We rent machines to hospital and high-street pharmacies, and want a self-driving robot with an arm that takes packs from ordinary shelves and gathers them into orders.
Units change site often, and are knocked, leaned on and handled by staff with little training.

1. Volume and price: 200 a year, a mid-priced machine.
2. Packs: up to 60 mm thick and 1.6 kg, held by their sides. Packs up to 0.5 kg that stand too tight for that must be picked too.
3. Reach: 600 mm beyond either side of the body with the tool level, at heights from 900 to 1,500 mm.
4. Size: body at most 550 mm wide and 600 mm long, arm not counted; at most 100 kg.
5. Stability: free-standing and upright with the arm at full stretch and fully loaded, in any direction.
6. Driving: 0.8 m/s, on floors uneven by 5 mm across the machine, with 2 mm joints.
7. Energy: eight hours at a mean 190 W. Our docks charge 25.6 V packs through two sprung contacts, which meet the front on its centre line: plus 186 mm above the floor, minus 106 mm.
8. Orders: at least 2 litres of packs, in something that lifts out for wiping.
9. Other tools we own fit a flange to ISO 9409-1-50-4-M6.
10. Safety: it notices people nearby. A hand-operated stop works without the computers. Staff can then push the machine away, or free a trapped hand, without restarting it.
11. Service: one technician with hand tools changes the battery without disturbing the arm, or changes the arm. A torn gripping surface must not end a shift.
12. Abuse: 1 g sideways, strapped down in a van; a 100 N hand push anywhere on the body.
13. The maker is an automation integrator with sheet-metal and machine shops. There is no money for injection moulds, and its tumbler takes blanks only up to 300 mm; longer cut edges are finished by hand.

The designer's answer:

**What the shelves ask of the arm**

1. **A six-axis arm on a cabinet.** The tool must reach 835 mm from the centre line (600 plus half the body). A mast with a level slide would need a slide that telescopes at least twice to stow in a 550 mm body. A jointed arm folds, serves both sides and also reaches the deck behind it.

2. **Link lengths from the top shelf.** The shoulder axis (J2) stands 935 mm up and 86 mm out from the arm's vertical axis. From the wrist to the middle of the finger pads is 349 mm. At 1,500 mm the wrist must therefore be 400 mm out and 565 mm up from J2, which is 692 mm away. Links of 380 and 405 mm, with a 69 mm elbow offset, give 791 mm.

3. **Strain-wave joints.** Planetary gears are cheaper, but 5 arc-minutes of play at J2 is about 1.7 mm at the tool. Strain-wave gears avoid that and leave a hollow middle for leads. Six joints use three cartridge sizes, each built on the bench. Stretched out level with 1.6 kg, the estimated loads at rest are:

| Axis | Needs | Rated / peak |
|---|---|---|
| J2 | 61 Nm | 64 / 107 Nm |
| J3 | 31 Nm | 37 / 70 Nm |
| J5, and J4 with the wrist bent | 9.4 Nm | 10 / 20 Nm |

   J1 is vertical and only accelerates; it shares J2's size. J6 carries little but an off-centre pack. At J2's peak, each of the six M5 output screws on a 48 mm circle takes 107 / 0.024 / 6 = 743 N, by friction. The gear bearings' tilting limits must be confirmed with the supplier.

**Holding a pack that may have no free sides**

4. **Two fingers on racks, one pinion.** The jaws open 70 mm. The servo's 1.2 Nm at 8 mm radius gives 75 N a rack, of which I expect about 45 N at each pad. A 1.6 kg pack then needs a friction coefficient of only 16 / 90 = 0.18 on rubber.

5. **Suction for tight rows.** Each fingertip has a 20 mm cup. Three sprung suction tools also hang in a niche, and the fingers can fetch one. All three are alike, each with its own hose and valve, so a torn cup does not end a shift. At 0.7 bar of vacuum a 24 mm cup pulls about 32 N; a 0.5 kg pack weighs 5 N.

**Standing still on a bad floor**

6. **Six wheels, three support points.** Two driven wheels and four castors fixed to a rigid base could leave a driven wheel in the air. Here each side has a rocker with a 170 mm hub-motor wheel and a rear castor. The front castors share a beam that rocks across the base. The rocker's pivot puts 62 to 72% of its load on the tyre, depending on how the castor trails.

7. **Weight low and behind the arm.** The chassis is 8 mm steel and the 13.5 kg battery lies on it, between the wheels. The arm stands 145 mm ahead of the middle and the battery 30 mm behind it.

8. **Drive.** Each motor's rated 6 Nm gives 71 N at the tyre. At 680°/s the robot does 1.0 m/s.

**A body that is knocked, wiped and opened**

9. **Frame inside, skins outside.** Four slotted aluminium posts join a 6 mm floor to a 15 mm arm plate, so the arm's load passes through the frame. A load-bearing shell would have to come off for repairs.

10. **Energy.** 25.6 V × 60 Ah = 1,536 Wh, or 8.1 h at 190 W. Two brass contacts face the dock on insulating carriers bolted to the frame, so the cover takes no docking push.

11. **Seeing and stopping.** A scanner looks out just above the base covers, over 100° to each side. Three ultrasonic sensors in front and two behind cover a lower level and the rear. Two more in each flank watch the strip beside the rear half, which the scanner can't see. A leg against the flank is widest about 50 mm out. There the scanner's view, which the flanks' top edges limit to 105° to each side, ends 131 mm ahead of the middle; a 120° beam from the middle spans 87 mm each way; and the next, from 174 mm behind the middle and turned 10° back, begins at 107 mm. That leaves gaps of 44 and 20 mm, too narrow to hide a leg. The stop button opens a two-channel relay, which tells the arm and wheels to brake and cuts drive power after 0.5 s. A held two-key button then frees either the wheels or the arm's joints, with drive power still off.

**Leads that turn with the joints**

12. **Power and signals inside, camera cable and hose outside.** The inner leads pass through 10 and 8 mm bores and twist along the links. J1 winds a three-turn coil in the foot. J6 can turn ±360° with other tools, too far for twisting, so it has a slip ring. Camera cable and vacuum hose run in a 20 mm sleeve and cross J6 in a free loop.

**Making 200 a year without moulds**

- Arm castings: sand-cast A356, with 4 mm walls in the long links; only seats, ends and seams are machined. Milling hollow links from solid would waste most of each billet.
- Base covers and front panel: 3 mm ABS formed over simple tools, openings routed.
- Panels, floor, niche and tote: laser-cut aluminium, bent where needed. Blanks over 300 mm have their edges brushed while flat.
- Joint housings and shafts, tool adapter and gripper body: turned aluminium.
- Console, arm caps and camera mount: printed nylon, which needs no tooling.
- Bought: gears, motors, bearings, brakes, hub motors, castors, battery, servo, sensors, computers, pump and valves.

**Assembly and service**

1. Build the six cartridges. Screw two each into shoulder, elbow and wrist.
2. Fit posts, running gear, electronics, shelf and front cover to the chassis, then the top plate.
3. Build the cabinet on its floor, bolt it to the base, and add equipment tray, arm plate, niche and deck.
4. Slide in the battery; fit rear cover and flanks.
5. Bolt down the shoulder and foot, plug in three connectors through the rear door's opening, add the links, tool and sleeve, and close the door.

- Battery: four cover screws, two sensor leads, two clamp screws and its plug; it slides out backward.
- Arm: free the outer sleeve, its cable and hose, then undo three plugs and four M6 bolts. One bolt lies under the shoulder, so J1 must first be swung aside with the release key.

**Check against the brief**

1. Volume: processes suit 200 a year. Price: not costed; castings and bought parts have to be priced, and the buyer asked what "mid-priced" means in money.
2. Packs: 70 mm opening, met. 1.6 kg: within joint ratings by estimate, but J2, J4 and J5 have only about 5% in hand in their worst poses; to be tested. Grip and suction on real cartons: to be tested.
3. Reach: about 750 mm beyond the side at 1,500 mm, to the pads' middle, and more at 900; met by the links. Whether the outer sleeve has slack enough for it on both sides: to be tested. The cable loop stands about 105 mm off J6's axis behind the flange in mid-range, and can still catch a shelf edge on deep reaches: its clearance is to be tested. For J6's full ±360° it would stand out 175 mm, but two fingers need only half a turn, so with this tool the controller keeps J6 between 0 and 180°. The camera's cable then needs about 190 mm to go round the flange, and has about 270.
4. Size: 477 × 524 mm over screw heads and hose fittings, met. Mass: 78 kg estimated, to be weighed.
5. Stability: estimated factors are 1.6 to the side, 1.7 to the front and 2.0 to the rear; to be tested. Fully stretched to the side or a front corner, one tyre goes light and the body leans about half a degree on its buffers, which lowers the tool by about 10 mm: whether the camera makes up for that has to be tested.
6. Speed: 1.0 m/s, met. Unevenness: beam and rockers each follow more than 6.5 mm between their wheels, however the castors trail, so any one wheel may stand 5 mm off: met. On a floor twisted 5 mm one way in front and the other way behind, the beam would need 1.1° + 0.9° = 2.0° of swing but stops at 1.5°, so a front castor can lift: missed. Its gap to the chassis and its buffers' squeeze must grow. Joints: to be tested, since both front castors meeting one together need slightly more than rated push, and the ballast of point 12 will raise it.
7. Energy: 8.1 h with a new battery run right down, but missed once just over 1% of its capacity has gone. It must be larger, or the buyer must let the robot dock during the eight hours. Dock heights: plus at 186 mm, minus at 106 mm, met.
8. Tote: 269 × 189 × 50.5 mm inside, 2.6 litres, met.
9. Flange: four M6 threads and a 6 mm pin on a 50 mm circle, 63 mm boss, 31.5 mm recess, met.
10. Stop, pushing away and moving the arm by hand: provided. A hand caught between the fingers is not freed, because the gripper's brake holds with the power off: missed. The brake needs a hand release within reach; how that gets to the brake, which is shut in the tool, has to be worked out, whether the fingers then push open has to be tested, and a held pack drops. Detection: sensors look out to the front, the rear and both sides, with gaps beside the flanks of at most 44 mm where a leg is widest. Detection and stopping distances are to be tested.
11. Service: battery and arm met, with the awkward arm bolt. A torn cup has spares on board; a torn finger pad is glued on, so each machine comes with a spare finger, its pad, cup and fitting in place, changed with two screws and a tube; the model lists no spare yet.
12. Van: not shown. The frame has no strap points, and tote and suction tools only rest in their seats; all need fastenings before a 1 g test. Hand push with the arm folded: to be tested. Stretched out, the arm brings about 70 Nm (J2's 61, and its weight 86 mm further out). The factors in point 5 leave 0.6 × 70 = 42 Nm to the side, 49 to the front and 70 to the rear, but 100 N on the code reader, the body's highest part, brings 100 × 0.88 = 88 Nm, and the machine tips whichever way the arm points: missed. The wheels must stand further out on all sides and the base carry ballast, within 550 × 600 mm and the 22 kg left; how much has to be worked out.
13. No injection moulds: met. Hand edge work remains on the large sheets.

The model that follows still lacks the gripper's hand release, the steadier base, the beam's longer swing, the van fastenings and the spare finger, and cannot be released without them, nor without a larger battery or the buyer's leave to dock during the eight hours.

design.py (build123d, millimetres) builds the pieces and their assembly, and ends with product, the parts list, where each made piece names the folder of its shop programs. Its other words: bodies: what moves as one, the first standing still; joins: how the copies of a body hold; joints: a tree, each at 0 in the pose drawn; stops: copies that meet at the end of a range; couples: gears, screws, belts and cables; rolls: how it runs on the floor; cables: drawn only; order: each copy with the way it comes from, and how far; show: about six seconds of the product at work; along: threaded on before the wire is fixed; bends: pressed aside as the other moves; yearly: how many are made in a year; spec: the ratings, loads, sizes and flows of such a product; drives: what moves each axis; tools: tool points with their payload. Part 1 of 5:

FILE: design.py
"""Pharmacy shelf-picking mobile manipulator: wheeled base, cabinet, six-axis arm and picking tool."""

import math
from bisect import bisect
from collections import defaultdict
from dataclasses import dataclass
from functools import cache
from itertools import accumulate

from build123d import *


# ---------------------------------------------------------------- fasteners and fits
PITCH = {2: 0.4, 2.5: 0.45, 3: 0.5, 4: 0.7, 5: 0.8, 6: 1, 8: 1.25}
CORE = {2: 1.6, 2.5: 2.05, 3: 2.5, 4: 3.3, 5: 4.2, 6: 5, 8: 6.8}
CLEAR = {2: 2.4, 2.5: 2.9, 3: 3.4, 4: 4.5, 5: 5.5, 6: 6.6, 8: 9}
HEAD = {2: 3.8, 2.5: 4.5, 3: 5.5, 4: 7, 5: 8.5, 6: 10, 8: 13}
SINK = 2.24  # countersink across, in screw diameters
CLINCH_HOLE = 5.4
LEAD, PLAY, PRESS, GAP = 0.3, 0.05, 0.04, 0.5  # lead-in, pilot play, interference, gap between links
SEAT_FIT = 0.012  # m5 journals and N7 seats hold the bearing rings that turn, and C3 clearance leaves room for that; the others slide, in H7 seats or on g6 journals
SHRINK, SWELL = 0.09, 0.07  # a stator's fit, half of which is left at 80 C, and how much it widens its housing
END_PLAY, SLIP = 0.2, 0.02  # a motor shaft's float; a sliding fit
DRAFT = math.tan(math.radians(1.5))

# ---------------------------------------------------------------- base
BASE_HALF_W, BASE_HALF_L = 216, 250
BASE_CORNERS = [(110, BASE_HALF_L, 200), (198, 235, 45), (BASE_HALF_W, 135, 200)]  # one quarter of the plan
COVER_WALL, BUMPER_PROUD = 3, 2
SKIRT = [(25, -8), (45, BUMPER_PROUD), (121, BUMPER_PROUD), (125, 0)]  # height, and how far the cover stands out there
SKIRT_INSIDE = [(25, -8.4), (45.7, BUMPER_PROUD), (120.3, BUMPER_PROUD), (124.3, 0)]  # keeps the wall even on the slopes
FRONT_COVER_TOP, COVER_SEAM, FLANK_BOTTOM, FLANK_STEP = 245, 196, 50, 140
SCAN_NOTCH = [(152, FRONT_COVER_TOP + 14, 5), (134, 201, 8)]
LIGHT_PATH, LIGHT_W, LAMP_AT = [(182, 234), (155, 186), (88, 181)], 7, (100, 182)
CONTACTS = {"Upper contact": (68, 186), "Lower contact": (92, 106)}  # length, height above the floor
CONTACT_W, CONTACT_T, CONTACT_PROUD, CONTACT_PITCH, CONTACT_THREAD = 13, 10, 3, 40, 6.5
CONTACT_CARRIER, CARRIER_PITCH, LUG_WINDOW = (116, 26, 20), 96, 15
SONAR_D, SONAR_Z, CORNER_SONAR_X, SONAR_GLUE = 16, 156, 165, 0.15
REAR_SONAR_X = 85
FLANK_SONARS_Y, FLANK_SONAR_Z = (0, 174), 190  # above the drive wheels
PLATE_T, CHASSIS_T, CHASSIS_Z, BASE_TOP = 5, 8, 82, 290
CHASSIS_TOP, ROOF_Z = CHASSIS_Z + CHASSIS_T, BASE_TOP - PLATE_T
SHELF_Z, SHELF_T, SHELF_BACK, BAFFLE_W = 196, 2, -116, 374
BLOCK, BLOCK_REACH = 18, 17  # a block that carries a cover, and its screw from the cover
MOUNT_TAIL = 5  # behind a cover mount's screw: clear of a front castor, with the beam on its stop
END_BLOCK_X, FLANK_BLOCK_Y = 70, (178, 90)  # at the chassis and at the top plate
POST_D, SHORT_POST_D = 16, 12
BASE_POSTS = [(s * x, y) for s in (1, -1) for x, y in ((178, -140), (178, -45), (132, 0), (125, 228))]
SHELF_POSTS = [(x, y) for x in (-100, 100) for y in (-215, -140)]
WHEEL_D, WHEEL_W, TRACK, AXLE_D, AXLE_Y, AXLE_L, LEAD_NOTCH = 170, 46, 370, 16, 70, 28, 12
# On each side a rocker carries the drive wheel and the rear castor, and lays two thirds of its load on the tyre.
# Its pivot lies low, so that pulling takes little of that load away
PIVOT_Y, PIVOT_Z, PIVOT_D, PIVOT_BLOCK, PIVOT_BUSH, BUSH_COLLAR, PIVOT_PLAY = 106, 40, 16, (25, 50), (20, 12), (26, 2), 0.1
CARRIER_X, CARRIER_W, CARRIER_BOSS, CARRIER_SADDLE, CARRIER_SWING = 132, 32, 16, 19, 4
FORK_TIP, FORK_ROOT, FORK_JAW, STOP_TONGUE = 20, 42, 8, (126, 34)  # the carrier's nose, and the chassis' corner that stops it
CASTOR_AT, CASTOR_PLATE, CASTOR_HOLES, CASTOR_WHEEL, CASTOR_W, CASTOR_TRAIL = (145, 181), 50, 38, 65, 20, 16
# The front castors stand under a beam that rocks across the base, so that the body rests on three points. Its weight keeps the nose down.
# Two rubber buffers, squeezed further than it swings, damp it, and the chassis stops it
BEAM_Z, BEAM_TOP, BEAM_SWING, BEAM_WINDOW, BEAM_BLOCK, BEAM_BLOCK_PITCH = 107.5, 122, 1.5, 58, (50, 15, 20), 32
BUFFER, BUFFER_X, BUFFER_SQUEEZE, BUFFER_POCKET = (20, 15), 70, 2, 24
BATTERY, BATTERY_Y, TRAY_T = (200, 270, 165), 30, 1.5  # lies where it holds the arm's reach to front and rear alike
BATTERY_SOCKET, BATTERY_SOCKET_AT, BATTERY_GRIP = (36, 18, 50), (50, 80), (100, 25, 35)
CLAMP_T, CLAMP_W, CLAMP_FOOT, CLAMP_LIP, CLAMP_PAD, PAD_SQUEEZE = 3, 60, 26, 40, (50, 24, 5), 1.5
SCANNER_D, SCANNER_H, SCANNER_Y, STAND_H = 72, 46, -203, 35  # on its stand it looks out over the covers, 105 degrees to each side
POWER_BOARD, POWER_BOARD_AT, BOARD_T, BOARD_SPACER = (116, 52), (-135, -84), 1.6, 7
BASE_BOLTS = [(x, y) for x in (-150, 150) for y in (-172, 172)]  # M5
TRUNK_D, TRUNK_Y = 50, 195  # cable opening between base and cabinet

# ---------------------------------------------------------------- cabinet
HALF_W, REAR, REAR_R = 235, 250, 63
NOSE = (-270, -232, HALF_W - 1)  # front, front corners, half width there
BROW = (-250, -222, HALF_W - 2.5)  # the same at the deck
NOSE_FLAT, NOSE_R, CORNER_R, CREASE_Z = 140, 120, 14, 640
FRONT_SEAM, REAR_SEAM = -207, 177
FLOOR_T, DECK_T, DECK_Z, DECK_EDGE = 6, 6, 760, 4
FLOOR_TOP, DECK_UNDER = BASE_TOP + FLOOR_T, DECK_Z - DECK_T
ARCH = [(208, FLOOR_TOP), (125, 348, 70)]
GRILLE_HALF, GRILLE_TOP, LOUVRES = 214, 362, [(312, 210), (324, 190), (336, 160)]  # height and length of each slot
SKIN_T, FLANGE_W, PANEL_SCREW_IN = 1.5, 24, 14
PROFILE, FRAME_AT, ARM_PLATE_T, ARM_PLATE_Y = 30, (150, 205), 15, (-232, 224)
ARM_PLATE_WINDOW, ARM_PLATE_WINDOW_Y = (228, 200), 85
RAIL_Z, RAIL_H, RAIL_T, RAIL_CROWN, RAIL_BLOCK_X = (400, 600), 30, 2, 122, 80
NICHE_BACK, NICHE_FLOOR, NICHE_X = 110, 560, -FRAME_AT[0] - PROFILE / 2
PICKS_Y, PICK_X, RACK_Z, RACK_T, PICK_NECK = (-120, -30, 60), -205, 682, 2, 28
NECK_FLATS, NECK_PLAY = 22, 0.3  # two flats clock a pick in the rack to within a degree
RACK_SLOT, RACK_MOUTH = 16, 34  # a pick's stem leaves sideways once its neck is lifted out
DOOR, DOOR_Z, DOOR_LAP, FAN, FAN_HOLES, FAN_AT = (280, 300), 530, 18, 80, 71.5, (55, 620)
TRAY, TRAY_POSTS = (250, 280), [(x, y) for x in (-112, 112) for y in (-125, 125)]
TRIM, TRIM_OPENING, TRIM_AT = (255, 190), (204, 120), (14, -145)
TOTE, TOTE_AT, TOTE_SUNK = (272, 192, 52), (56, 104), 2
CONSOLE, CONSOLE_AT, CONSOLE_WALL, CONSOLE_BEVEL = (104, 90, 65), (-153, 190), 3, 15
CONSOLE_BOSSES, SWITCH_D, SWITCH_Z = [(-43, -36), (-43, 36), (43, -36)], 22, 36
READER, READER_AT, READER_TILT = (54, 42, 70), (-183, 181, 875), -37
SWITCH_PITCH, TWIN_KEYS = 31, 20  # of the three switches in the console's back, and of the release button's two keys
GLAND_AT, GLAND_D, GLAND_PITCH, GUSSET_AT, GUSSET = (102, -112), 20, 1.5, (62, -150), 40

# ---------------------------------------------------------------- arm
ARM_Y, FOOT_PLATE_T = -145, 9
FOOT_D, FOOT_H, FOOT_PCD, FOOT_RIM, FOOT_FLARE, FOOT_BORE, FOOT_PILOT = 107, 100, 95, 8, 42, 74, 78
FOOT_DOWEL, FOOT_DOWEL_PCD, FOOT_DOWEL_IN = (5, 24), 92, 9  # two pins clock the arm on its plate
FOOT_SLOT = 7  # the foot plate takes them in a hole and a slot; the foot, which its pilot centres, in a slot and a clearance hole
NAME_PLATE = (46, 96, 100, 0.5)  # from, to, degrees, thickness
SHOULDER_UP, SHOULDER_OUT, UPPER_ARM, ELBOW_OFFSET, FOREARM, WRIST_OUT = 172, 86, 380, 69, 405, 144
POSE = {"J1": -75, "J2": -39, "J3": 34, "J4": -90, "J5": -44, "J6": 90}
STRAIGHT = {"J1": -90, "J2": 0, "J3": -90, "J4": 0, "J5": 0, "J6": 0}  # upright and facing forward
LIMITS = {"J1": (-178, 178), "J2": (-178, 178), "J3": (-145, 178), "J4": (-178, 178), "J5": (-178, 178), "J6": (0, 180)}
LINK_WALL, CAP_WALL, RING_W, SEAT_DEPTH = 4, 2, 5, 12
# Rows: place along the link, its two sides, its two edges, how full the section is.
SHOULDER_NECK = [(8, 120, 170, -38, 38, 2.6), (30, 127, 184, -34, 34, 2.6), (46, 134, 191, -33, 29, 2.6), (62, 137, 199, -34, 26, 2.6), (80, 138, 205, -35, 22, 2.6)]
ELBOW_NECK = [(8, -33, 33, -26, 34, 2.6), (24, -33, 34, -28, 33, 2.6), (40, -32, 36, -30, 32, 2.6), (60, -22, 38, -33, 33, 2.6)]
UPPER_ARM_ROWS = [(6, 52, 100, -40, 40, 3.2), (60, 52, 100, -39, 39, 3.2), (140, 53, 98, -35, 35, 3.2), (250, 53, 95, -32, 32, 3.2), (325, 52, 94, -34, 34, 3.2), (374, 52, 94, -36, 36, 3.2)]
FOREARM_ROWS = [(50, -37, 37, -37, 37, 2), (85, -37, 37, -37, 37, 2), (140, -25, 42, -33, 33, 2.1), (200, 3, 55, -29, 29, 2.3), (260, 33, 67, -26, 26, 2.6), (310, 45, 69, -24, 24, 3), (345, 49, 67, -21, 21, 3)]
UPPER_ARM_FACES, UPPER_ARM_EDGE = (102, 96), 11  # outer faces at shoulder and elbow
FOREARM_FACE, FOREARM_TAIL, FOREARM_TAIL_D, FOREARM_RIM, FOREARM_CAP_H = 70, 78, 52, 7, 15
FOREARM_WELL = 8.5  # depth of the cable way in the tail of the forearm's head
HUB_D, HUB_BORE, HUB_H, HUB_SCREW_Z = 62, 46, 18, 11
SLEEVE_D, SLEEVE_TIED = 20, 19
# Tool flange to ISO 9409-1-50-4-M6.
ISO_BOSS, ISO_BOSS_H, ISO_RECESS, ISO_RECESS_H, ISO_PCD, ISO_PIN = 63, 6.5, 31.5, 6.2, 50, 6
FLANGE_BOARD_D, FLANGE_BOARD_PCD, SHORT_SPACER = 44, 36, 3
FLANGE_RECESS = (45, 2.5)  # for that board, in the back of the flange plate
FLANGE_PLATE_T, FLANGE_BORE, FLANGE_PCD, FLANGE_PORT_D, FLANGE_PORT_PITCH = 14, 50, 56, 8, 0.75
FLANGE_COUNTERBORE = 5.3  # for the plate's four M2.5 cap screws

# ---------------------------------------------------------------- tool
ADAPTER_D, ADAPTER_BORE, ADAPTER_L, ADAPTER_FLOOR, ADAPTER_PCD = 72, 61, 52, 8, 66.5
ADAPTER_THREAD = 5  # of the holes in its rim, which stop short of the vacuum sensor's screw
BODY_D, BODY_NOSE_D, BODY_L, BODY_FLANGE, BODY_BORE = 68, 56, 48, 6, 36
GRIP_HEAD, GRIP_COVER_T, GRIP_PCD = (56, 116, 24), 3, 46
HEAD_POCKET, HEAD_POCKET_Y = (50, 24, 11.5), 43  # two in the head's back
MODULE, PINION_TEETH, PINION_BORE, RACK, BACKLASH = 1, 16, 6, (10, 64, 10), 0.08
SERVO_D, SERVO_L, SERVO_PCD, SERVO_PILOT = 32, 80, 28, 20
TOOL_PLUG_L = 36
STROKE, OPENING = 70, 30
FINGER_W, FINGER_H, FINGER_T, FINGER_L, FINGER_ROOT, FINGER_TIP, PAD = 16, 18, 7, 108, 12, 16, (16, 50, 2)
CAMERA, CAMERA_AT, CAMERA_TILT, CAMERA_HOLES = (25, 90, 25), (72, 26), 18, 45


@dataclass(frozen=True)
class Joint:
    """One size of joint cartridge. z = 0 is its seat in the link, +z is toward the output"""

    name: str
    ratio: int
    rated: int  # what the motor gives without a pause through a gear of 75 %, and within the gear's limit for its mean load
    peak: int  # the gear's limit for starting and stopping
    speed: int
    watts: int
    ring_d: float  # the gear's fixed ring
    gear_h: float
    pilot_d: float
    fix_pcd: float
    fix_n: int
    fix_m: float
    fix_length: int
    fix_in: int  # how far those screws enter the casting
    tie_length: int
    out_pcd: float
    out_m: float
    out_length: int
    flange_t: float
    bulkhead_t: float  # of the link that the output carries
    cup_d: float
    wave_h: float
    housing_d: float
    stator_d: float
    stator_bore: float
    stator_l: float
    gear_grams: int
    motor_grams: int
    rear: "Rear"

    stator_seat = property(lambda j: j.stator_d - SHRINK)
    gear_top = property(lambda j: PLATE_TOP + j.gear_h)
    spline_top = property(lambda j: j.gear_top + 1)
    face = property(lambda j: j.spline_top + j.flange_t)
    fix_seat = property(lambda j: j.fix_length - j.fix_in)
    wave_top = property(lambda j: WAVE_Z + j.wave_h)
    stator_end = property(lambda j: STATOR_Z - j.stator_l)
    wall_z = property(lambda j: j.stator_end - SPACER_L)
    back = property(lambda j: j.wall_z - BEARING_W - 1)
    shield_z = property(lambda j: j.back - j.rear.brake_h - SHIELD_T)
    board_z = property(lambda j: j.shield_z - BOARD_SPACER)
    magnet_z = property(lambda j: j.board_z + 1.8)
    shaft_end = property(lambda j: j.magnet_z + RING_H + GAP + DISC_LIP)
    board_top = property(lambda j: j.board_z - BOARD_T)


@dataclass(frozen=True)
class Rear:
    """Shafts, bearings, brake, encoders and board, which joints of more than one size share"""

    name: str
    shaft_d: float
    bearing: str
    bearing_d: float
    tube_d: float
    tube_bearing: str
    tube_bearing_d: float
    way_d: float  # the output shaft's bore, which the leads and their plugs pass
    brake_d: float
    brake_h: float
    brake_nm: float
    pcd: float
    screw_length: int
    lead_d: float
    board_d: float
    amps: int  # of the fuse that its supply lies behind
    core_d: float  # of each supply lead, fine-stranded, in FEP
    pad_r: float  # where they are soldered
    bus_r: float  # of its signal sockets
    wire: str  # that leaves its board
    phase_wire: str

    spigot_d = property(lambda r: r.tube_d + 8)
    journal_d = property(lambda r: r.shaft_d - 1)  # under seal, brake disc and code disc
    nose_d = property(lambda r: r.shaft_d - 3)  # under the wave generator
    board_bore = property(lambda r: r.tube_d + 2)
    ring_seat = property(lambda r: r.tube_d - 0.5)
    ring_d = property(lambda r: r.tube_d + 13)
    disc_d = property(lambda r: r.pcd - 6)
    phase_r = property(lambda r: r.board_d / 2 - 5.6)


HOUSING_FLANGE, PLATE_TOP, PLATE_SPIGOT, STATOR_Z, WAVE_Z = 3, 6, 2, -4, 8.5
BEARING_W, SPACER_L, SHIELD_T, FLAT, KEY, DOWEL, ORING = 4, 1.5, 0.8, 0.7, (2, 2, 10), (3, 6), 1
BEARING_LEAD, SEAL_LEAD = 0.9, 1.5  # lengths of the cones that lead the front bearing and the seal's lip on to a motor shaft
DISC_LIP, RING_TAB = 0.8, 2  # the code disc's shoulder; the width of the tab that clocks the magnet ring
SLIP_RING, SLIP_RING_COLLAR, SLIP_RING_STUB = (7.9, 24), (9, 0.5), 5.6  # in the output shaft of J6
TIE_ANGLE = 15  # of the two screws that keep a cartridge together until it is fitted
LEAD_ANGLE = 60  # where the motor's leads pass wall, brake and shield
SOCKET_ANGLES, PAD_PITCH, RING_H, BUS_D = {"in": 60, "out": 180}, 5.5, 2, 2.2  # on every round board of the arm; its signal lead
PHASE_PITCH, SOLDER_HOLE = 27, {"2.5 mm2": 3, "1.5 mm2": 2.15, "1 mm2": 1.75, "0.5 mm2": 1}
PHASE_ANGLES = [PHASE_PITCH * (k - 0.75) - LEAD_ANGLE for k in range(3)]  # of the motor's leads on a drive board
WIDE = Rear("large", 25, "6705", 32, 12, "6701", 18, 10, 52, 11, 1, 44, 25, 5.5, 55, 30, 2.8, 21, 13.5, "2.5 mm2", "1.5 mm2")
NARROW = Rear("small", 20, "6704", 27, 10, "6700", 15, 8, 42, 6, 0.25, 34, 20, 3.4, 43, 10, 1.9, 17.5, 11, "1 mm2", "0.5 mm2")
LARGE = Joint("size 20", 100, 64, 107, 180, 270, 78, 30, 62, 71, 12, 3, 40, 7, 25, 48, 5, 16, 4, 5, 50, 7, 64, 60, 38, 28, 640, 420, WIDE)
MEDIUM = Joint("size 17", 100, 37, 70, 225, 200, 70, 27.5, 54, 63, 6, 3, 35, 6, 20, 42, 4, 16, 4, 5, 43, 6, 56, 52, 33, 20, 460, 230, WIDE)
SMALL = Joint("size 14", 80, 10, 20, 225, 55, 56, 24.5, 43, 50, 6, 2.5, 30, 5, 16, 33, 3, 12, 3, 4, 35, 4.5, 44, 40, 28, 14, 250, 90, NARROW)


@dataclass(frozen=True, eq=False)
class Barrel:
    """The round part of a casting that holds one cartridge, in that cartridge's coordinates; +x is its short side."""

    joint: Joint
    at: Location
    d: float
    mouth: float
    room_d: float
    back: float  # where the cap's seam crosses the axis
    slant: float = 0
    cap_h: float = 0
    parting: float = None  # of a barrel that lies along the pull

    seam = property(lambda b: b.at * Pos(0, 0, b.back) * Rot(0, 180 - b.slant, 0))
    output = property(lambda b: b.at * Pos(0, 0, b.joint.face))
    cap_screws = property(lambda b: [Pos(0, s * ((b.d + b.room_d) / 4 - 0.3), 0) for s in (1, -1)])


def frame(origin, x, z):
    return Location(Plane(origin, x_dir=x, z_dir=z))


SHOULDER_SEAT, ELBOW_SEAT = 42, 37  # of J2 and J3, from the middle of their castings
BARRELS = {
    "J1": Barrel(LARGE, frame((0, 0, FOOT_H + 4), (-1, 0, 0), (0, 0, -1)), 84, 4 - GAP, 68, -70, 25, 14),
    "J2": Barrel(LARGE, frame((SHOULDER_OUT, SHOULDER_SEAT, SHOULDER_UP), (1, 0, 0), (0, 1, 0)), 87, 4, 68, -71, 13, 7, -SHOULDER_SEAT),
    "J3": Barrel(MEDIUM, frame((0, ELBOW_SEAT, 0), (0, 0, -1), (0, 1, 0)), 79, 9, 60, -64, 15, 7, -ELBOW_SEAT),
    "J4": Barrel(SMALL, frame((36, 0, ELBOW_OFFSET), (0, 0, 1), (1, 0, 0)), 75, 12, 60, -62, 20, 12),
    "J5": Barrel(SMALL, frame((0, 30, 0), (-1, 0, 0), (0, 1, 0)), 62, 12, 48, -49, 23, 12),
    "J6": Barrel(SMALL, frame((75, 0, 0), (0, 0, 1), (1, 0, 0)), 64, 22, 48, -75),
}

# ================================================================ features that many pieces share
ORIGIN, FLIP = Location(), Rot(180, 0, 0)
DOWN = (Align.CENTER, Align.CENTER, Align.MAX)
UP = (Align.CENTER, Align.CENTER, Align.MIN)
CUT = Mode.SUBTRACT


def outline(corners, plane=Plane.XY):
    """A face through corners (u, v), or (u, v, radius) where one is rounded."""
    with BuildSketch(plane) as sketch:
        Polygon(*[c[:2] for c in corners], align=None)
        for c in corners:
            if len(c) > 2 and c[2]:
                fillet(sketch.vertices().sort_by_distance((*c[:2], 0))[0], c[2])
    return sketch.sketch


def mirrored(half):
    """The corners of one half, followed by their images in the v axis."""
    return [*half, *[(-c[0], *c[1:]) for c in half[::-1]]]


def grown(face, amount):
    with BuildSketch() as sketch:
        add(face)
        if amount:
            offset(amount=amount, kind=Kind.INTERSECTION, mode=Mode.REPLACE)
    return sketch.sketch


def panel(width, height, radius, at=(0, 0), plane=Plane.XY):
    with BuildSketch(plane) as sketch:
        with Locations(at):
            RectangleRounded(width, height, radius)
    return sketch.sketch


def hexagon(flats, z=0):
    with BuildSketch(Plane.XY.offset(z)) as sketch:
        RegularPolygon(flats / 2, 6, major_radius=False)
    return sketch.sketch


def strip(path, t, r, plane=Plane.XY):
    """The section of a bent strip whose middle follows path, with inside radius r."""
    points, sides = [Vector(*p) for p in path], ([], [])
    for k, p in enumerate(points):
        a = (p - points[k - 1] if k else points[1] - p).normalized()
        b = (points[k + 1] - p).normalized() if k < len(points) - 1 else a
        mitre, turn = Vector(0, 0, 1).cross(a + b) / (1 + a.dot(b)) * (t / 2), a.cross(b).Z
        for side, way in zip(sides, (1, -1)):
            q = p + mitre * way
            side.append((q.X, q.Y, 0 if abs(turn) < 1e-6 else r + t * (turn * way < 0)))
    return outline(sides[0] + sides[1][::-1], plane)


def spin(section, at=ORIGIN, mode=Mode.ADD):
    """Revolves corners (radius, z) about the z axis of at."""
    revolve(at * outline(section, Plane.XZ), Axis.Z.located(at), mode=mode)


def sleeve(inner, outer, z0, z1):
    """The section of a plain ring between two diameters."""
    return [(inner / 2, z0), (outer / 2, z0), (outer / 2, z1), (inner / 2, z1)]


def eased(section, *corners, by=LEAD):
    """The section with the corners of these numbers chamfered."""
    out = []
    for k, c in enumerate(section):
        if k in corners:
            for other in (section[k - 1], section[(k + 1) % len(section)]):
                share = by / math.dist(c[:2], other[:2])
                out.append((c[0] + (other[0] - c[0]) * share, c[1] + (other[1] - c[1]) * share))
        else:
            out.append(c)
    return out


def circle_of(pcd, count, z=0, start=0, at=ORIGIN, down=False):
    """Places on a bolt circle; each one's z points out of the work."""
    return [at * Rot(0, 0, start + k * 360 / count) * Pos(pcd / 2, 0, z) * (FLIP if down else ORIGIN) for k in range(count)]


def round_about(d, z, angles, at=ORIGIN):
    """Places on a cylinder, looking outward."""
    return [at * Rot(0, 0, a) * Pos(d / 2, 0, z) * Rot(0, 90, 0) for a in angles]


def spots(points, z, down=False):
    return [Pos(x, y, z) * (FLIP if down else ORIGIN) for x, y, *_ in points]


def four(x, y, about=(0, 0)):
    return [(about[0] + i * x, about[1] + k * y) for i in (-1, 1) for k in (-1, 1)]


def moved(places, by):
    return [p * Pos(0, 0, by) for p in places]


def bore(places, d, depth, mode=CUT):
    with Locations(*places):
        Cylinder(d / 2, depth, align=DOWN, mode=mode)


def tap(places, m, depth):
    """Blind tapped holes: the drill goes three pitches further than the thread."""
    bore(places, m, depth)
    bore(places, CORE[m], depth + 3 * PITCH[m])


def countersink(places, m, depth, sunk=0):
    bore(places, CLEAR[m], depth)
    with Locations(*moved(places, sunk)):
        Cone(m / 2, SINK * m / 2 + sunk, (SINK - 1) * m / 2 + sunk, align=DOWN, mode=CUT)


def block(x, y, z, mode=Mode.ADD, at=ORIGIN):
    """A box between pairs of coordinates."""
    with Locations(at * Pos(*(sum(v) / 2 for v in (x, y, z)))):
        Box(*(abs(v[1] - v[0]) for v in (x, y, z)), mode=mode)


def lip(at, width, length, t, relief=0):
    """A flange, bent with radius t. at: the middle of its root on the inner face; y leaves the sheet, z is the way it folds."""
    if relief:
        block((-width / 2 - relief, width / 2 + relief), (-1, 2 * t + 1), (-t, 0), CUT, at)
    extrude(at * strip([(-1, -t / 2), (1.5 * t, -t / 2), (1.5 * t, length)], t, t, Plane.YZ), width / 2, both=True)


def section(x, y0, y1, z0, z1, n, slope):
    """The outline across X at x; n: 2 an ellipse, 3 full. Both halves lean in from the parting, z = 0, by slope."""
    y, half, edges = (y0 + y1) / 2, (y1 - y0) / 2, []
    for high in (z1, z0):
        lean = slope * abs(high)
        turns = [k * math.pi / 400 for k in range(401)]
        rise = [abs(math.sin(t)) ** (2 / n) if 0 < k < 400 else 0 for k, t in enumerate(turns)]
        fine = [Vector(x, y + (half - lean * r) * math.copysign(abs(math.cos(t)) ** (2 / n), math.cos(t)), high * r) for t, r in zip(turns, rise)]
        run = [0, *accumulate((b - a).length for a, b in zip(fine, fine[1:]))]
        marks = [(bisect(run, s := run[-1] * k / 12) - 1, s) for k in range(1, 12)]
        points = [fine[0], *(fine[i] + (fine[i + 1] - fine[i]) * ((s - run[i]) / (run[i + 1] - run[i])) for i, s in marks), fine[-1]]
        ways = [Vector(0, -lean, way * high).normalized() * (run[-1] / 12) for way in (1, -1)]
        edges.append(Edge.make_spline(points, ways, parameters=list(range(13)), scale=False))
    return Face(Wire(edges))


def row_at(rows, x):
    """The row at x, on curves that pass through the given rows and never overshoot them."""
    rates = [[(v - u) / (b[0] - a[0]) for u, v in zip(a, b)] for a, b in zip(rows, rows[1:])]
    slopes = [rates[0], *([2 * p * q / (p + q) if p * q > 0 else 0 for p, q in zip(a, b)] for a, b in zip(rates, rates[1:])), rates[-1]]
    k = min(max(bisect([r[0] for r in rows], x) - 1, 0), len(rows) - 2)
    h = rows[k + 1][0] - rows[k][0]
    t = (x - rows[k][0]) / h
    return [(1 + 2 * t) * (1 - t) ** 2 * a + t * (1 - t) ** 2 * h * p + t * t * (3 - 2 * t) * b + t * t * (t - 1) * h * q for a, b, p, q in zip(rows[k], rows[k + 1], slopes[k], slopes[k + 1])]


def sections(rows, wall=0, plane=Plane.XY, span=None):
    """Sections at even steps for a loft through rows; with wall, those of the room inside."""
    x0, x1 = span or (rows[0][0], rows[-1][0])
    count, out = max(round((x1 - x0) / 22), 5), []
    for k in range(count + 1):
        x = x0 + (x1 - x0) * k / count
        row, ahead = row_at(rows, x), row_at(rows, x + 1)
        sides = [row[i] + wall * math.hypot(1, ahead[i] - row[i]) * (1 if i % 2 else -1) for i in range(1, 5)]
        out.append(plane * section(x, *sides, row[5], DRAFT))
    return out


# ================================================================ arm: links, caps and rings
SHOULDER_PLANE, ELBOW_PLANE = Plane.XZ, Plane((0, 0, 0), x_dir=(0, 0, 1), z_dir=(0, 1, 0))
# Each long link is drawn along x, with the outputs that it is bolted to in these frames.
OUTPUT_TURN = -30  # in the upper arm the leads pass between two of an output's screws
UPPER_ARM_ENDS = [(BARRELS["J2"], frame((0, SHOULDER_SEAT, 0), (1, 0, 0), (0, 1, 0)) * Rot(0, 0, OUTPUT_TURN), UPPER_ARM_FACES[0] - SHOULDER_SEAT),
                  (BARRELS["J3"], frame((UPPER_ARM, ELBOW_SEAT, 0), (-1, 0, 0), (0, 1, 0)) * Rot(0, 0, OUTPUT_TURN), UPPER_ARM_FACES[1] - ELBOW_SEAT)]
FOREARM_ROOT = Pos(0, 0, -ELBOW_OFFSET) * BARRELS["J4"].at
FOREARM_END = Pos(FOREARM, 0, 0) * BARRELS["J5"].at
FOREARM_CAP_AT = frame((FOREARM, FOREARM_FACE, 0), (-1, 0, 0), (0, 1, 0))
FOREARM_CAP_SCREWS = [(0, s * (BARRELS["J5"].d - FOREARM_RIM - 1) / 2) for s in (1, -1)] + [(FOREARM_TAIL + (FOREARM_TAIL_D - FOREARM_RIM - 1) / 2, 0)]
SADDLE_AT = Pos(235, 82, 31)


def barrel_wall(b, z0, z1):
    """The outer section of a barrel; one that lies along the pull narrows from the parting."""
    if b.parting is None:
        return sleeve(0, b.d, z0, z1)
    return [(0, z0), (b.d / 2 - DRAFT * (b.parting - z0), z0), (b.d / 2, b.parting), (b.d / 2 - DRAFT * (z1 - b.parting), z1), (0, z1)]


def barrel_end(b):
    return b.back - b.d / 2 * math.tan(math.radians(b.slant)) - 2


@cache
def barrel_skin(b):
    with BuildPart() as part:
        spin(barrel_wall(b, barrel_end(b), b.mouth), b.at)
        split(bisect_by=Plane(b.seam), keep=Keep.BOTTOM)
    return part.part


def barrel_room(b, end):
    """The cored room behind a cartridge's seat."""
    neck = b.joint.housing_d / 2 - 2
    return [(0, end), (b.room_d / 2, end), (b.room_d / 2, -SEAT_DEPTH - (b.room_d / 2 - neck)), (neck, -SEAT_DEPTH), (0, -SEAT_DEPTH)]


def cartridge_seat(b):
    """Recess, pilot bore and screw ring for a cartridge, and the screw holes of the cap."""
    j = b.joint
    spin(eased([(0, -SEAT_DEPTH - 3), (j.housing_d / 2, -SEAT_DEPTH - 3), (j.housing_d / 2, 0), (j.ring_d / 2 + 0.3, 0), (j.ring_d / 2 + 0.3, b.mouth + 1), (0, b.mouth + 1)], 2), b.at, CUT)
    tap(circle_of(j.fix_pcd, j.fix_n, at=b.at), j.fix_m, j.fix_in + 1)
    if b.cap_h:
        tap([b.seam * p for p in b.cap_screws], 2, 5)


def output_seat(j, at, skirt):
    """The pocket that covers a gear from skirt on, and the holes of the wall that its output is bolted to."""
    spin(sleeve(0, j.ring_d + 1.5, skirt - 1, j.face), at, CUT)
    top = j.face + j.bulkhead_t
    bore([at * Pos(0, 0, top)], j.rear.spigot_d, j.bulkhead_t)
    bore(circle_of(j.out_pcd, 6, top, at=at), CLEAR[j.out_m], j.bulkhead_t)
    bore(circle_of(j.out_pcd, 1, top, 90, at), DOWEL[0], j.bulkhead_t)


@cache
def twin_room(first, second, room=barrel_room):
    """The core of a casting with two barrels: both rooms, and the cable way between them."""
    with BuildPart() as part:
        for b in (BARRELS[first], BARRELS[second]):
            spin(room(b, barrel_end(b) - 2 if b.cap_h else b.joint.board_top - 5), b.at)
        if first == "J1":
            loft(sections(SHOULDER_NECK, 8, SHOULDER_PLANE, (22, 66)))
        elif first == "J3":
            extrude(panel(38, 38, 12, (-4, -5), Plane.XY.offset(18)), 34)
        else:
            bore([BARRELS[second].at * Pos(0, 0, -40)], 40, 30, Mode.ADD)
    return part.part


def wrist_spout(longer=0):
    b = BARRELS["J6"]
    return [(0, b.back), (b.d / 2 - 3, b.back), (b.d / 2, b.back + 44, 200), (b.d / 2, b.mouth + longer), (0, b.mouth + longer)]


def make_shoulder():
    with BuildPart() as part:
        add([barrel_skin(BARRELS["J1"]), barrel_skin(BARRELS["J2"])])
        loft(sections(SHOULDER_NECK, plane=SHOULDER_PLANE))
        add(twin_room("J1", "J2"), mode=CUT)
        cartridge_seat(BARRELS["J1"])
        cartridge_seat(BARRELS["J2"])
    return part.part


def make_elbow():
    with BuildPart() as part:
        add([barrel_skin(BARRELS["J3"]), barrel_skin(BARRELS["J4"])])
        loft(sections(ELBOW_NECK, plane=ELBOW_PLANE))
        add(twin_room("J3", "J4"), mode=CUT)
        cartridge_seat(BARRELS["J3"])
        cartridge_seat(BARRELS["J4"])
    return part.part


def make_wrist():
    with BuildPart() as part:
        spin(wrist_spout(), BARRELS["J6"].at)
        split(bisect_by=Plane(BARRELS["J5"].seam), keep=Keep.BOTTOM)
        add(barrel_skin(BARRELS["J5"]))
        add(twin_room("J5", "J6"), mode=CUT)
        cartridge_seat(BARRELS["J5"])
        cartridge_seat(BARRELS["J6"])
    return part.part


def upper_arm_boss(b, face):
    """The section of one round end of the upper arm, and the diameter of the opening under its cap."""
    r = b.d / 2 - 0.5
    return [(0, b.mouth + GAP), (r, b.mouth + GAP), (r, face, UPPER_ARM_EDGE), (0, face)], b.joint.out_pcd + 10


@cache
def upper_arm_room():
    with BuildPart() as part:
        loft(sections(UPPER_ARM_ROWS, LINK_WALL, span=(10, UPPER_ARM - 10)))
        for b, at, face in UPPER_ARM_ENDS:
            floor = b.joint.face + b.joint.bulkhead_t + 1.5
            spin(sleeve(0, b.d + 2, 0, floor), at, CUT)
            spin([(0, floor), (b.joint.out_pcd / 2 + 3, floor), (b.joint.out_pcd / 2 + 3, face + 1), (0, face + 1)], at)
    return part.part


def make_upper_arm():
    with BuildPart() as part:
        loft(sections(UPPER_ARM_ROWS))
        for b, at, face in UPPER_ARM_ENDS:
            spin(upper_arm_boss(b, face)[0], at)
        add(upper_arm_room(), mode=CUT)
        for b, at, face in UPPER_ARM_ENDS:
            j = b.joint
            spin(sleeve(0, upper_arm_boss(b, face)[1], j.face + j.bulkhead_t, face + 1), at, CUT)
            output_seat(j, at, b.mouth)
            bore(circle_of(j.out_pcd, 2, j.face + j.bulkhead_t, 150, at), 2.5, j.bulkhead_t)
        bore(moved([SADDLE_AT], 2), 4, 3 * LINK_WALL)
    return part.part


def teardrop(inset=0):
    """The plan of the forearm's head and of its cap."""
    big, small = BARRELS["J5"].d / 2 - inset, FOREARM_TAIL_D / 2 - inset
    lean = math.degrees(math.acos((big - small) / FOREARM_TAIL))
    with BuildSketch() as sketch:
        with BuildLine():
            nose = CenterArc((0, 0), big, lean, 360 - 2 * lean)
            tail = CenterArc((FOREARM_TAIL, 0), small, -lean, 2 * lean)
            Line(nose @ 1, tail @ 0)
            Line(tail @ 1, nose @ 0)
        make_face()
    return sketch.sketch


FOREARM_START = FOREARM_ROOT.position.X + BARRELS["J4"].mouth + RING_W + GAP
FOREARM_SKIRT = BARRELS["J5"].mouth + RING_W + GAP
FOREARM_HEAD_H = FOREARM_FACE - FOREARM_END.position.Y - FOREARM_SKIRT
HUB_SCREWS = range(30, 360, 60)


@cache
def forearm_room():
    floor = SMALL.face + SMALL.bulkhead_t + 1.5
    with BuildPart() as part:
        loft(sections(FOREARM_ROWS, LINK_WALL, span=(FOREARM_START + 42, FOREARM_ROWS[-1][0] - 6)))
        spin([(0, 0), (HUB_D / 2 - 2, 0), (HUB_D / 2 - 2, SMALL.face + HUB_H + 2), (HUB_D / 2 + 1, SMALL.face + HUB_H + 9), (0, SMALL.face + HUB_H + 9)], FOREARM_ROOT)
        extrude(FOREARM_CAP_AT * Pos(0, 0, -FOREARM_WELL) * teardrop(FOREARM_RIM + 1.5), FOREARM_HEAD_H)
        spin(sleeve(0, SMALL.ring_d + 1.5 + 2 * LINK_WALL, 0, floor), FOREARM_END, CUT)
    return part.part


def make_forearm():
    with BuildPart() as part:
        loft(sections(FOREARM_ROWS))
        split(bisect_by=Plane.YZ.offset(FOREARM_START))
        extrude(FOREARM_CAP_AT * teardrop(), -FOREARM_HEAD_H)
        add(forearm_room(), mode=CUT)
        spin(sleeve(0, HUB_D, 0, SMALL.face + HUB_H), FOREARM_ROOT, CUT)
        countersink(round_about(2 * FOREARM_ROWS[0][4] - 1.6, SMALL.face + HUB_SCREW_Z, HUB_SCREWS, FOREARM_ROOT), 4, 8, 1.5)
        extrude(FOREARM_END * Pos(0, 0, SMALL.face + SMALL.bulkhead_t) * teardrop(FOREARM_RIM), FOREARM_HEAD_H, mode=CUT)
        output_seat(SMALL, FOREARM_END, FOREARM_SKIRT)
        tap([FOREARM_CAP_AT * p for p in spots(FOREARM_CAP_SCREWS, 0)], 2, 7.5)
    return part.part


def hub_section():
    return eased([(SMALL.rear.spigot_d / 2, 0), (HUB_D / 2 - PLAY / 2, 0), (HUB_D / 2 - PLAY / 2, HUB_H), (HUB_BORE / 2, HUB_H), (HUB_BORE / 2, SMALL.bulkhead_t), (SMALL.rear.spigot_d / 2, SMALL.bulkhead_t)], 0, 1, 2, 3)


def make_forearm_hub():
    with BuildPart() as part:
        spin(hub_section())
        bore(circle_of(SMALL.out_pcd, 6, SMALL.bulkhead_t), CLEAR[SMALL.out_m], SMALL.bulkhead_t)
        bore(circle_of(SMALL.out_pcd, 1, SMALL.bulkhead_t, 90), DOWEL[0], SMALL.bulkhead_t)
        bore(round_about(HUB_D, HUB_SCREW_Z, HUB_SCREWS), 4, (HUB_D - HUB_BORE) / 2 + 1)
    return part.part


def dome(along, across, height):
    """Half an ellipsoid with a small flat on top."""
    with BuildSketch(Plane.XZ) as half:
        Ellipse(across, height * 1.005)
        Rectangle(across, height, align=Align.MIN, mode=Mode.INTERSECT)
    with BuildPart() as part:
        revolve(half.sketch, Axis.Z)
        scale(by=(along / across, 1, 1), about=(0, 0, 0))
    return part.part


CAP_SEAT = 2  # thickness under a cap screw's head


def make_cap(joint):
    b = BARRELS[joint]
    across = b.d / 2 - (0 if b.parting is None else DRAFT * (b.parting - b.back))
    along = across / math.cos(math.radians(b.slant))
    with BuildPart() as part:
        add(dome(along, across, b.cap_h))
        add(dome(b.room_d / 2 * along / across, b.room_d / 2, b.cap_h - CAP_WALL), mode=CUT)
        bore(moved(b.cap_screws, b.cap_h), HEAD[2] + 0.6, b.cap_h - CAP_SEAT)
        bore(moved(b.cap_screws, CAP_SEAT), CLEAR[2], CAP_SEAT)
    return part.part


ARM_CAP_H, ARM_CAP_SCREW = 3, 16


def make_arm_cap(end):
    """The disc on the outer face of the upper arm; z = 0 is the wall that its two legs stand on."""
    b, _, face = UPPER_ARM_ENDS[end]
    j, opening = b.joint, upper_arm_boss(b, face)[1]
    top, seat = face - j.face - j.bulkhead_t, ARM_CAP_SCREW - 4
    with BuildPart() as part:
        spin([(0, top + ARM_CAP_H - CAP_WALL), (opening / 2 - 3, top + ARM_CAP_H - CAP_WALL), (opening / 2 - 3, top - 2), (opening / 2 - 0.3, top - 2), (opening / 2 - 0.3, top),
              (opening / 2 + 2.5, top), (opening / 2 + 2.5, top + ARM_CAP_H, 2), (0, top + ARM_CAP_H)])
        legs = circle_of(j.out_pcd, 2, top + ARM_CAP_H, 150)
        bore(legs, 8, top + ARM_CAP_H, Mode.ADD)
        bore(legs, HEAD[2.5] + 0.5, top + ARM_CAP_H - seat)
        bore(legs, CLEAR[2.5], top + ARM_CAP_H)
    return part.part


def make_forearm_cap():
    with BuildPart() as room:
        extrude(teardrop(FOREARM_RIM), FOREARM_CAP_H - CAP_WALL - 1)
        fillet(room.edges().group_by(Axis.Z)[-1], 6)
    with BuildPart() as part:
        extrude(teardrop(), FOREARM_CAP_H)
        fillet(part.edges().group_by(Axis.Z)[-1], FOREARM_CAP_H - 3)
        add(room.part, mode=CUT)
        bore(spots(FOREARM_CAP_SCREWS, FOREARM_CAP_H), HEAD[2] + 0.6, FOREARM_CAP_H - CAP_SEAT)
        bore(spots(FOREARM_CAP_SCREWS, CAP_SEAT), CLEAR[2], CAP_SEAT)
    return part.part


def ring_section(joint):
    """A trim ring on the gear, shut in between the two links."""
    return eased(sleeve(SMALL.ring_d - 2 * PRESS, BARRELS[joint].d - (0 if joint == "J5" else 1 if joint == "J4" else 2), 0, RING_W), 0, 1, 2, 3)


def make_ring(joint):
    with BuildPart() as part:
        spin(ring_section(joint))
    return part.part


FOOT_BULKHEAD = BARRELS["J1"].output.position.Z
FOOT_DOWEL_DEEP = FOOT_DOWEL[1] - FOOT_DOWEL_IN - FOOT_PLATE_T + 1
FOOT_PINS = circle_of(FOOT_DOWEL_PCD, 2, start=90)


def pin_slot(at):
    """Fits a pin across, and leaves it free along the line to the other."""
    with BuildSketch() as sketch:
        with Locations(at):
            SlotOverall(FOOT_SLOT, FOOT_DOWEL[0] + SLIP)
    return sketch.sketch


def foot_section():
    r, under = BARRELS["J1"].d / 2, FOOT_BULKHEAD - LARGE.bulkhead_t
    return eased([(FOOT_PILOT / 2, 0), (FOOT_D / 2, 0), (FOOT_D / 2, FOOT_RIM - 2), (r, FOOT_FLARE - 14, 55), (r, FOOT_H), (LARGE.ring_d / 2 + 0.75, FOOT_H), (LARGE.ring_d / 2 + 0.75, FOOT_BULKHEAD),
                  (WIDE.spigot_d / 2, FOOT_BULKHEAD), (WIDE.spigot_d / 2, under), (FOOT_BORE / 2, under), (FOOT_BORE / 2, 4), (FOOT_PILOT / 2, 4)], 0, 1, 4, 5, 7)


def make_foot():
    with BuildPart() as part:
        spin(foot_section())
        output_seat(LARGE, BARRELS["J1"].at, LARGE.face - 1)
        bore(circle_of(FOOT_PCD, 4, FOOT_H, 45), HEAD[6] + 0.5, FOOT_H - FOOT_RIM)
        bore(circle_of(FOOT_PCD, 4, FOOT_RIM, 45), CLEAR[6], FOOT_RIM)
        tap(circle_of(FOOT_PCD - 5, 2, down=True), 3, 8)
        extrude(pin_slot(FOOT_PINS[0]), FOOT_DOWEL_DEEP, mode=CUT)
        bore([FOOT_PINS[1] * FLIP], CLEAR[FOOT_DOWEL[0]], FOOT_DOWEL_DEEP)
    return part.part


CONTROLLER_D, CONTROLLER_PCD, CONTROLLER_PAD_R, CONTROLLER_BUS_R, FOOT_SPIGOT = 70, 60, 27, 19, 3
# The arm's base connectors, M12 to IEC 61076-2, look down through an opening in the arm plate, and are reached through the service door
FOOT_PORTS = {"Supply": (120, "L-coded, 4 x 16 A, two poles to each lead"), "Ethernet": (0, "D-coded, 4 poles"), "Safety": (240, "A-coded, 4 x 4 A")}  # angle, kind
FOOT_PORT_R, FOOT_PORT_THREAD, FOOT_WAY = 17, (16, 1.5, 10), 64
M12_THREAD, M12_SOCKET_H, M12_PLUG_L = (12, 1, 8), 14, 42
# The leads to J1 lie in a loose coil over the controller, which winds and unwinds as the joint turns; a clip on a post holds its lower end
LOOP_R, LOOP_TURNS, LOOP_PITCH, LOOP_APART, LONG_SPACER = 21, 3, 5.5, 3, 14
CLIP_ANGLE, CLIP_W, CLIP_T = 120, 6, 1
CLIP_EYE = Pos(LOOP_R - CONTROLLER_PCD / 2, 0, CLIP_T + WIDE.core_d / 2)


def foot_port(name):
    return circle_of(2 * FOOT_PORT_R, 1, start=FOOT_PORTS[name][0], down=True)[0]


def foot_plate_section():
    top = FOOT_PLATE_T + FOOT_SPIGOT
    return eased([(0, 0), (FOOT_D / 2, 0), (FOOT_D / 2, FOOT_PLATE_T), (FOOT_PILOT / 2 - PLAY / 2, FOOT_PLATE_T), (FOOT_PILOT / 2 - PLAY / 2, top), (0, top)], 1, 2, 4)

def make_foot_plate():
    with BuildPart() as part:
        spin(foot_plate_section())
        bore(circle_of(FOOT_PCD, 4, FOOT_PLATE_T, 45), CLEAR[6], FOOT_PLATE_T)
        countersink(circle_of(FOOT_PCD - 5, 2, down=True), 3, FOOT_PLATE_T)
        bore([FOOT_PINS[0] * FLIP], FOOT_DOWEL[0], FOOT_PLATE_T)
        extrude(pin_slot(FOOT_PINS[1]), FOOT_PLATE_T, mode=CUT)
        bore(circle_of(CONTROLLER_PCD, 3, FOOT_PLATE_T + FOOT_SPIGOT), 2.5, FOOT_PLATE_T + FOOT_SPIGOT)
        bore([foot_port(name) for name in FOOT_PORTS], FOOT_PORT_THREAD[0], FOOT_PLATE_T + FOOT_SPIGOT)
    return part.part


def make_foot_socket():
    """Screws into the foot plate from below; its short leads are soldered into the controller."""
    (m, _, length), r = FOOT_PORT_THREAD, M12_THREAD[0] / 2
    with BuildPart() as part:
        spin([(0, -length), (m / 2, -length), (m / 2, 0), (r, 0), (r, M12_SOCKET_H), (0, M12_SOCKET_H)])
        extrude(hexagon(m + 2), 4)
    return part.part


def make_foot_plug():
    """z = 0 is the end of its socket; its coupling nut stands out under the arm plate."""
    m, _, length = M12_THREAD
    with BuildPart() as part:
        spin([(0, 0), (m / 2, 0), (m / 2, -length), (8.5, -length), (8.5, 16), (7, 16), (7, 32), (5.5, M12_PLUG_L), (0, M12_PLUG_L)])
    return part.part


def make_lead_clip():
    """A P-clip with a flat eye, which squeezes the three leads side by side."""
    eye = lambda more: panel(2 * LOOP_APART + WIDE.core_d + more, WIDE.core_d + more, 1.2 + more / 2, (CLIP_EYE.position.X, CLIP_EYE.position.Z), Plane.XZ)
    with BuildPart() as part:
        extrude(eye(2 * CLIP_T), CLIP_W / 2, both=True)
        block((CLIP_EYE.position.X, CLIP_W / 2), (-CLIP_W / 2, CLIP_W / 2), (0, 2 * CLIP_T))
        extrude(eye(-0.2), CLIP_W / 2, both=True, mode=CUT)
        bore([Pos(0, 0, 2 * CLIP_T)], 2.7, 2 * CLIP_T)
    return part.part


def supply_holes(r, angle, wire):
    """Where a pair of supply leads is soldered into a board."""
    bore([Rot(0, 0, angle) * Pos(r, side * PAD_PITCH / 2, BOARD_T) for side in (1, -1)], SOLDER_HOLE[wire], BOARD_T)


def make_controller_board():
    with BuildPart() as part:
        spin(sleeve(0, CONTROLLER_D, 0, BOARD_T))
        bore(circle_of(CONTROLLER_PCD, 3, BOARD_T), 2.7, BOARD_T)
        supply_holes(FOOT_PORT_R, FOOT_PORTS["Supply"][0], WIDE.wire)
        supply_holes(CONTROLLER_PAD_R, SOCKET_ANGLES["out"], WIDE.wire)
    return part.part


def make_name_plate():
    z0, z1, angle, t = NAME_PLATE
    with BuildPart() as part:
        revolve(Rot(0, 0, -angle / 2) * outline(sleeve(BARRELS["J1"].d, BARRELS["J1"].d + 2 * t, z0, z1), Plane.XZ), Axis.Z, angle)
    return part.part


SADDLE, SADDLE_EYE = (22, 18, 9), 17.5
EYE_D, EYE_BORE, EYE_L, EYE_LIP = SLEEVE_D + 7, SLEEVE_D + 2, 16, 2
TIE_W, TIE_T, ARM_TIE_X = 4, 1.3, 226


@cache
def upper_arm_skin(out=0):
    with BuildPart() as link:
        loft(sections(UPPER_ARM_ROWS, -out))
    return link.part


def arm_band(play=0):
    """The slice of the upper arm that its tie takes in."""
    with BuildPart() as part:
        add(upper_arm_skin(TIE_T + play))
        block((ARM_TIE_X - play, ARM_TIE_X + TIE_W + play), (0, UPPER_ARM), (-UPPER_ARM, UPPER_ARM), Mode.INTERSECT)
    return part.part


def make_arm_tie():
    """Goes round the upper arm, and through a groove in the saddle, which it keeps from turning."""
    with BuildPart() as part:
        add(arm_band())
        add(upper_arm_skin(), mode=CUT)
    return part.part


def make_saddle():
    """An eye with round lips that the sleeve slides in, so that its loops give slack to J1 and J2; its foot follows the upper arm."""
    with BuildPart() as part:
        extrude(panel(*SADDLE[:2], 3, plane=Plane.XY.offset(-5)), SADDLE[2] + 5)
        add(SADDLE_AT.inverse() * upper_arm_skin(), mode=CUT)
        add(SADDLE_AT.inverse() * arm_band(0.2), mode=CUT)
        eye = Pos(0, 0, SADDLE_EYE) * Rot(0, 90, 0)
        spin(sleeve(0, EYE_D, -EYE_L / 2, EYE_L / 2), eye)
        mouth = [(EYE_BORE / 2, EYE_L / 2, EYE_LIP), (EYE_D / 2 - LEAD, EYE_L / 2), (EYE_D / 2 - LEAD, SADDLE[0]), (0, SADDLE[0])]
        spin(mouth + [(r, -z, *rest) for r, z, *rest in mouth[::-1]], eye, CUT)
        bore([Pos(0, 0, 2 * SADDLE_EYE)], 8, 2 * SADDLE_EYE - 4)
        bore([Pos(0, 0, 4)], CLEAR[4], 9)
    return part.part


FLANGE_L = WRIST_OUT - BARRELS["J6"].output.position.X - FLANGE_PLATE_T
FLANGE_PORTS = {"button": (9, 110), "socket": (9, 180)}  # along the axis, round it
FLANGE_BOARD_FEET = circle_of(FLANGE_BOARD_PCD, 3, FLANGE_RECESS[1], down=True)  # on the back of the flange plate
FLANGE_SOCKETS = {"supply": (17.5, 60), "bus": (10, 60), "tool": (4, 180), "button": (10, 290)}  # radius and angle on the board


def flange_housing_section():
    r, skirt = BARRELS["J6"].d / 2, BARRELS["J6"].mouth + RING_W + GAP - SMALL.face
    return eased([(SMALL.ring_d / 2 + 0.75, skirt), (r, skirt), (r, FLANGE_L), (FLANGE_BORE / 2, FLANGE_L), (FLANGE_BORE / 2, SMALL.bulkhead_t),
                  (NARROW.spigot_d / 2, SMALL.bulkhead_t), (NARROW.spigot_d / 2, 0), (SMALL.ring_d / 2 + 0.75, 0)], 1, 2, 3, 6)


def flange_port(name):
    z, angle = FLANGE_PORTS[name]
    return round_about(BARRELS["J6"].d, z, [angle])[0]


def make_flange_housing():
    with BuildPart() as part:
        spin(flange_housing_section())
        bore(circle_of(SMALL.out_pcd, 6, SMALL.bulkhead_t), CLEAR[SMALL.out_m], SMALL.bulkhead_t)
        bore(circle_of(SMALL.out_pcd, 1, SMALL.bulkhead_t, 90), DOWEL[0], SMALL.bulkhead_t)
        tap(circle_of(FLANGE_PCD, 4, FLANGE_L, 22.5), 2.5, 6)
        bore([flange_port(name) for name in FLANGE_PORTS], FLANGE_PORT_D, 9)
    return part.part


def flange_plate_section():
    t, spigot, (room, floor) = FLANGE_PLATE_T, FLANGE_BORE / 2 - PLAY / 2, FLANGE_RECESS
    return eased([(0, floor), (room / 2, floor), (room / 2, -2), (spigot, -2), (spigot, 0), (BARRELS["J6"].d / 2, 0), (BARRELS["J6"].d / 2, t - ISO_BOSS_H), (ISO_BOSS / 2, t - ISO_BOSS_H), (ISO_BOSS / 2, t),
                  (ISO_RECESS / 2, t), (ISO_RECESS / 2, t - ISO_RECESS_H), (0, t - ISO_RECESS_H)], 2, 3, 5, 8, 9)


def make_flange_plate():
    with BuildPart() as part:
        spin(flange_plate_section())
        tap(circle_of(ISO_PCD, 4, FLANGE_PLATE_T, 45), 6, 8)
        bore(circle_of(ISO_PCD, 1, FLANGE_PLATE_T), ISO_PIN, ISO_RECESS_H)
        bore(circle_of(FLANGE_PCD, 4, FLANGE_PLATE_T, 22.5), FLANGE_COUNTERBORE, FLANGE_PLATE_T - 7)
        bore(circle_of(FLANGE_PCD, 4, 7, 22.5), CLEAR[2.5], 7)
        tap(FLANGE_BOARD_FEET, 2.5, 6.5)
    return part.part


def make_flange_board():
    """Ends the arm's bus, fuses the tool, and reads wrist button and vacuum sensor"""
    with BuildPart() as part:
        spin(sleeve(0, FLANGE_BOARD_D, 0, BOARD_T))
        bore(circle_of(FLANGE_BOARD_PCD, 3, BOARD_T), 2.7, BOARD_T)
        supply_holes(*FLANGE_SOCKETS["supply"], NARROW.wire)
    return part.part


SLEEVE_TURN = 15
SLEEVE_EYE = Rot(0, 0, SLEEVE_TURN) * Pos((BARRELS["J6"].d + SLEEVE_D) / 2, 0, 0)  # where the sleeve ends, behind the wrist


def make_cable_tie():
    """Goes round the wrist and the sleeve's end."""
    with BuildSketch() as loop:
        Circle(BARRELS["J6"].d / 2)
        with Locations(SLEEVE_EYE):
            Circle(SLEEVE_D / 2)
        lean = math.degrees(math.acos((BARRELS["J6"].d - SLEEVE_D) / (BARRELS["J6"].d + SLEEVE_D)))
        touch = lambda s: [(Rot(0, 0, SLEEVE_TURN + s * lean) * Pos(d / 2, 0)).position + at.position for d, at in ((BARRELS["J6"].d, ORIGIN), (SLEEVE_D, SLEEVE_EYE))]
        Polygon(*touch(-1), *touch(1)[::-1], align=None)
    with BuildPart() as part:
        extrude(grown(loop.sketch, TIE_T), TIE_W)
        extrude(loop.sketch, TIE_W, mode=CUT)
    return part.part


# ================================================================ joint cartridges
def motor_housing_section(j):
    """As turned: the pilot comes up to its sliding fit when the stator is shrunk in."""
    r, seat, pilot = j.stator_seat / 2, j.rear.bearing_d / 2, (j.housing_d - PLAY - SWELL) / 2
    return eased([(seat - 1, j.back), (pilot - 0.3, j.back), (pilot - 0.3, -7), (pilot, -6), (pilot, 0), (j.ring_d / 2, 0), (j.ring_d / 2, HOUSING_FLANGE), (r, HOUSING_FLANGE),
                  (r, j.stator_end), (r - 1, j.stator_end), (r - 1, j.wall_z), (seat, j.wall_z), (seat, j.wall_z - BEARING_W - END_PLAY), (seat - 1, j.wall_z - BEARING_W - END_PLAY)], 1, 5, 7, 11)


def make_motor_housing(j):
    with BuildPart() as part:
        spin(motor_housing_section(j))
        bore(circle_of(j.fix_pcd, j.fix_n, HOUSING_FLANGE), CLEAR[j.fix_m], HOUSING_FLANGE)
        bore(circle_of(j.fix_pcd, 2, HOUSING_FLANGE, TIE_ANGLE), j.fix_m, HOUSING_FLANGE)
        bore(circle_of(j.rear.pcd, 3, j.wall_z), 2.5, j.wall_z - j.back)
        bore(circle_of(j.rear.pcd, 1, j.wall_z, LEAD_ANGLE), j.rear.lead_d, j.wall_z - j.back)
    return part.part


def bearing_plate_section(j):
    seat, spigot, pilot, top = j.rear.bearing_d / 2, j.stator_seat / 2 - PLAY / 2, j.pilot_d / 2 - PLAY / 2, PLATE_TOP + 1.5
    return eased([(seat, -PLATE_SPIGOT), (spigot, -PLATE_SPIGOT), (spigot, HOUSING_FLANGE), (j.ring_d / 2, HOUSING_FLANGE), (j.ring_d / 2, PLATE_TOP), (pilot, PLATE_TOP), (pilot, top),
                  (seat, top), (seat, HOUSING_FLANGE), (seat - 1, HOUSING_FLANGE), (seat - 1, BEARING_W - PLATE_SPIGOT), (seat, BEARING_W - PLATE_SPIGOT)], 0, 1, 6, 7)


def make_bearing_plate(j):
    with BuildPart() as part:
        spin(bearing_plate_section(j))
        bore(circle_of(j.fix_pcd, j.fix_n, PLATE_TOP) + circle_of(j.fix_pcd, 2, PLATE_TOP, TIE_ANGLE), CLEAR[j.fix_m], PLATE_TOP - HOUSING_FLANGE)
    return part.part
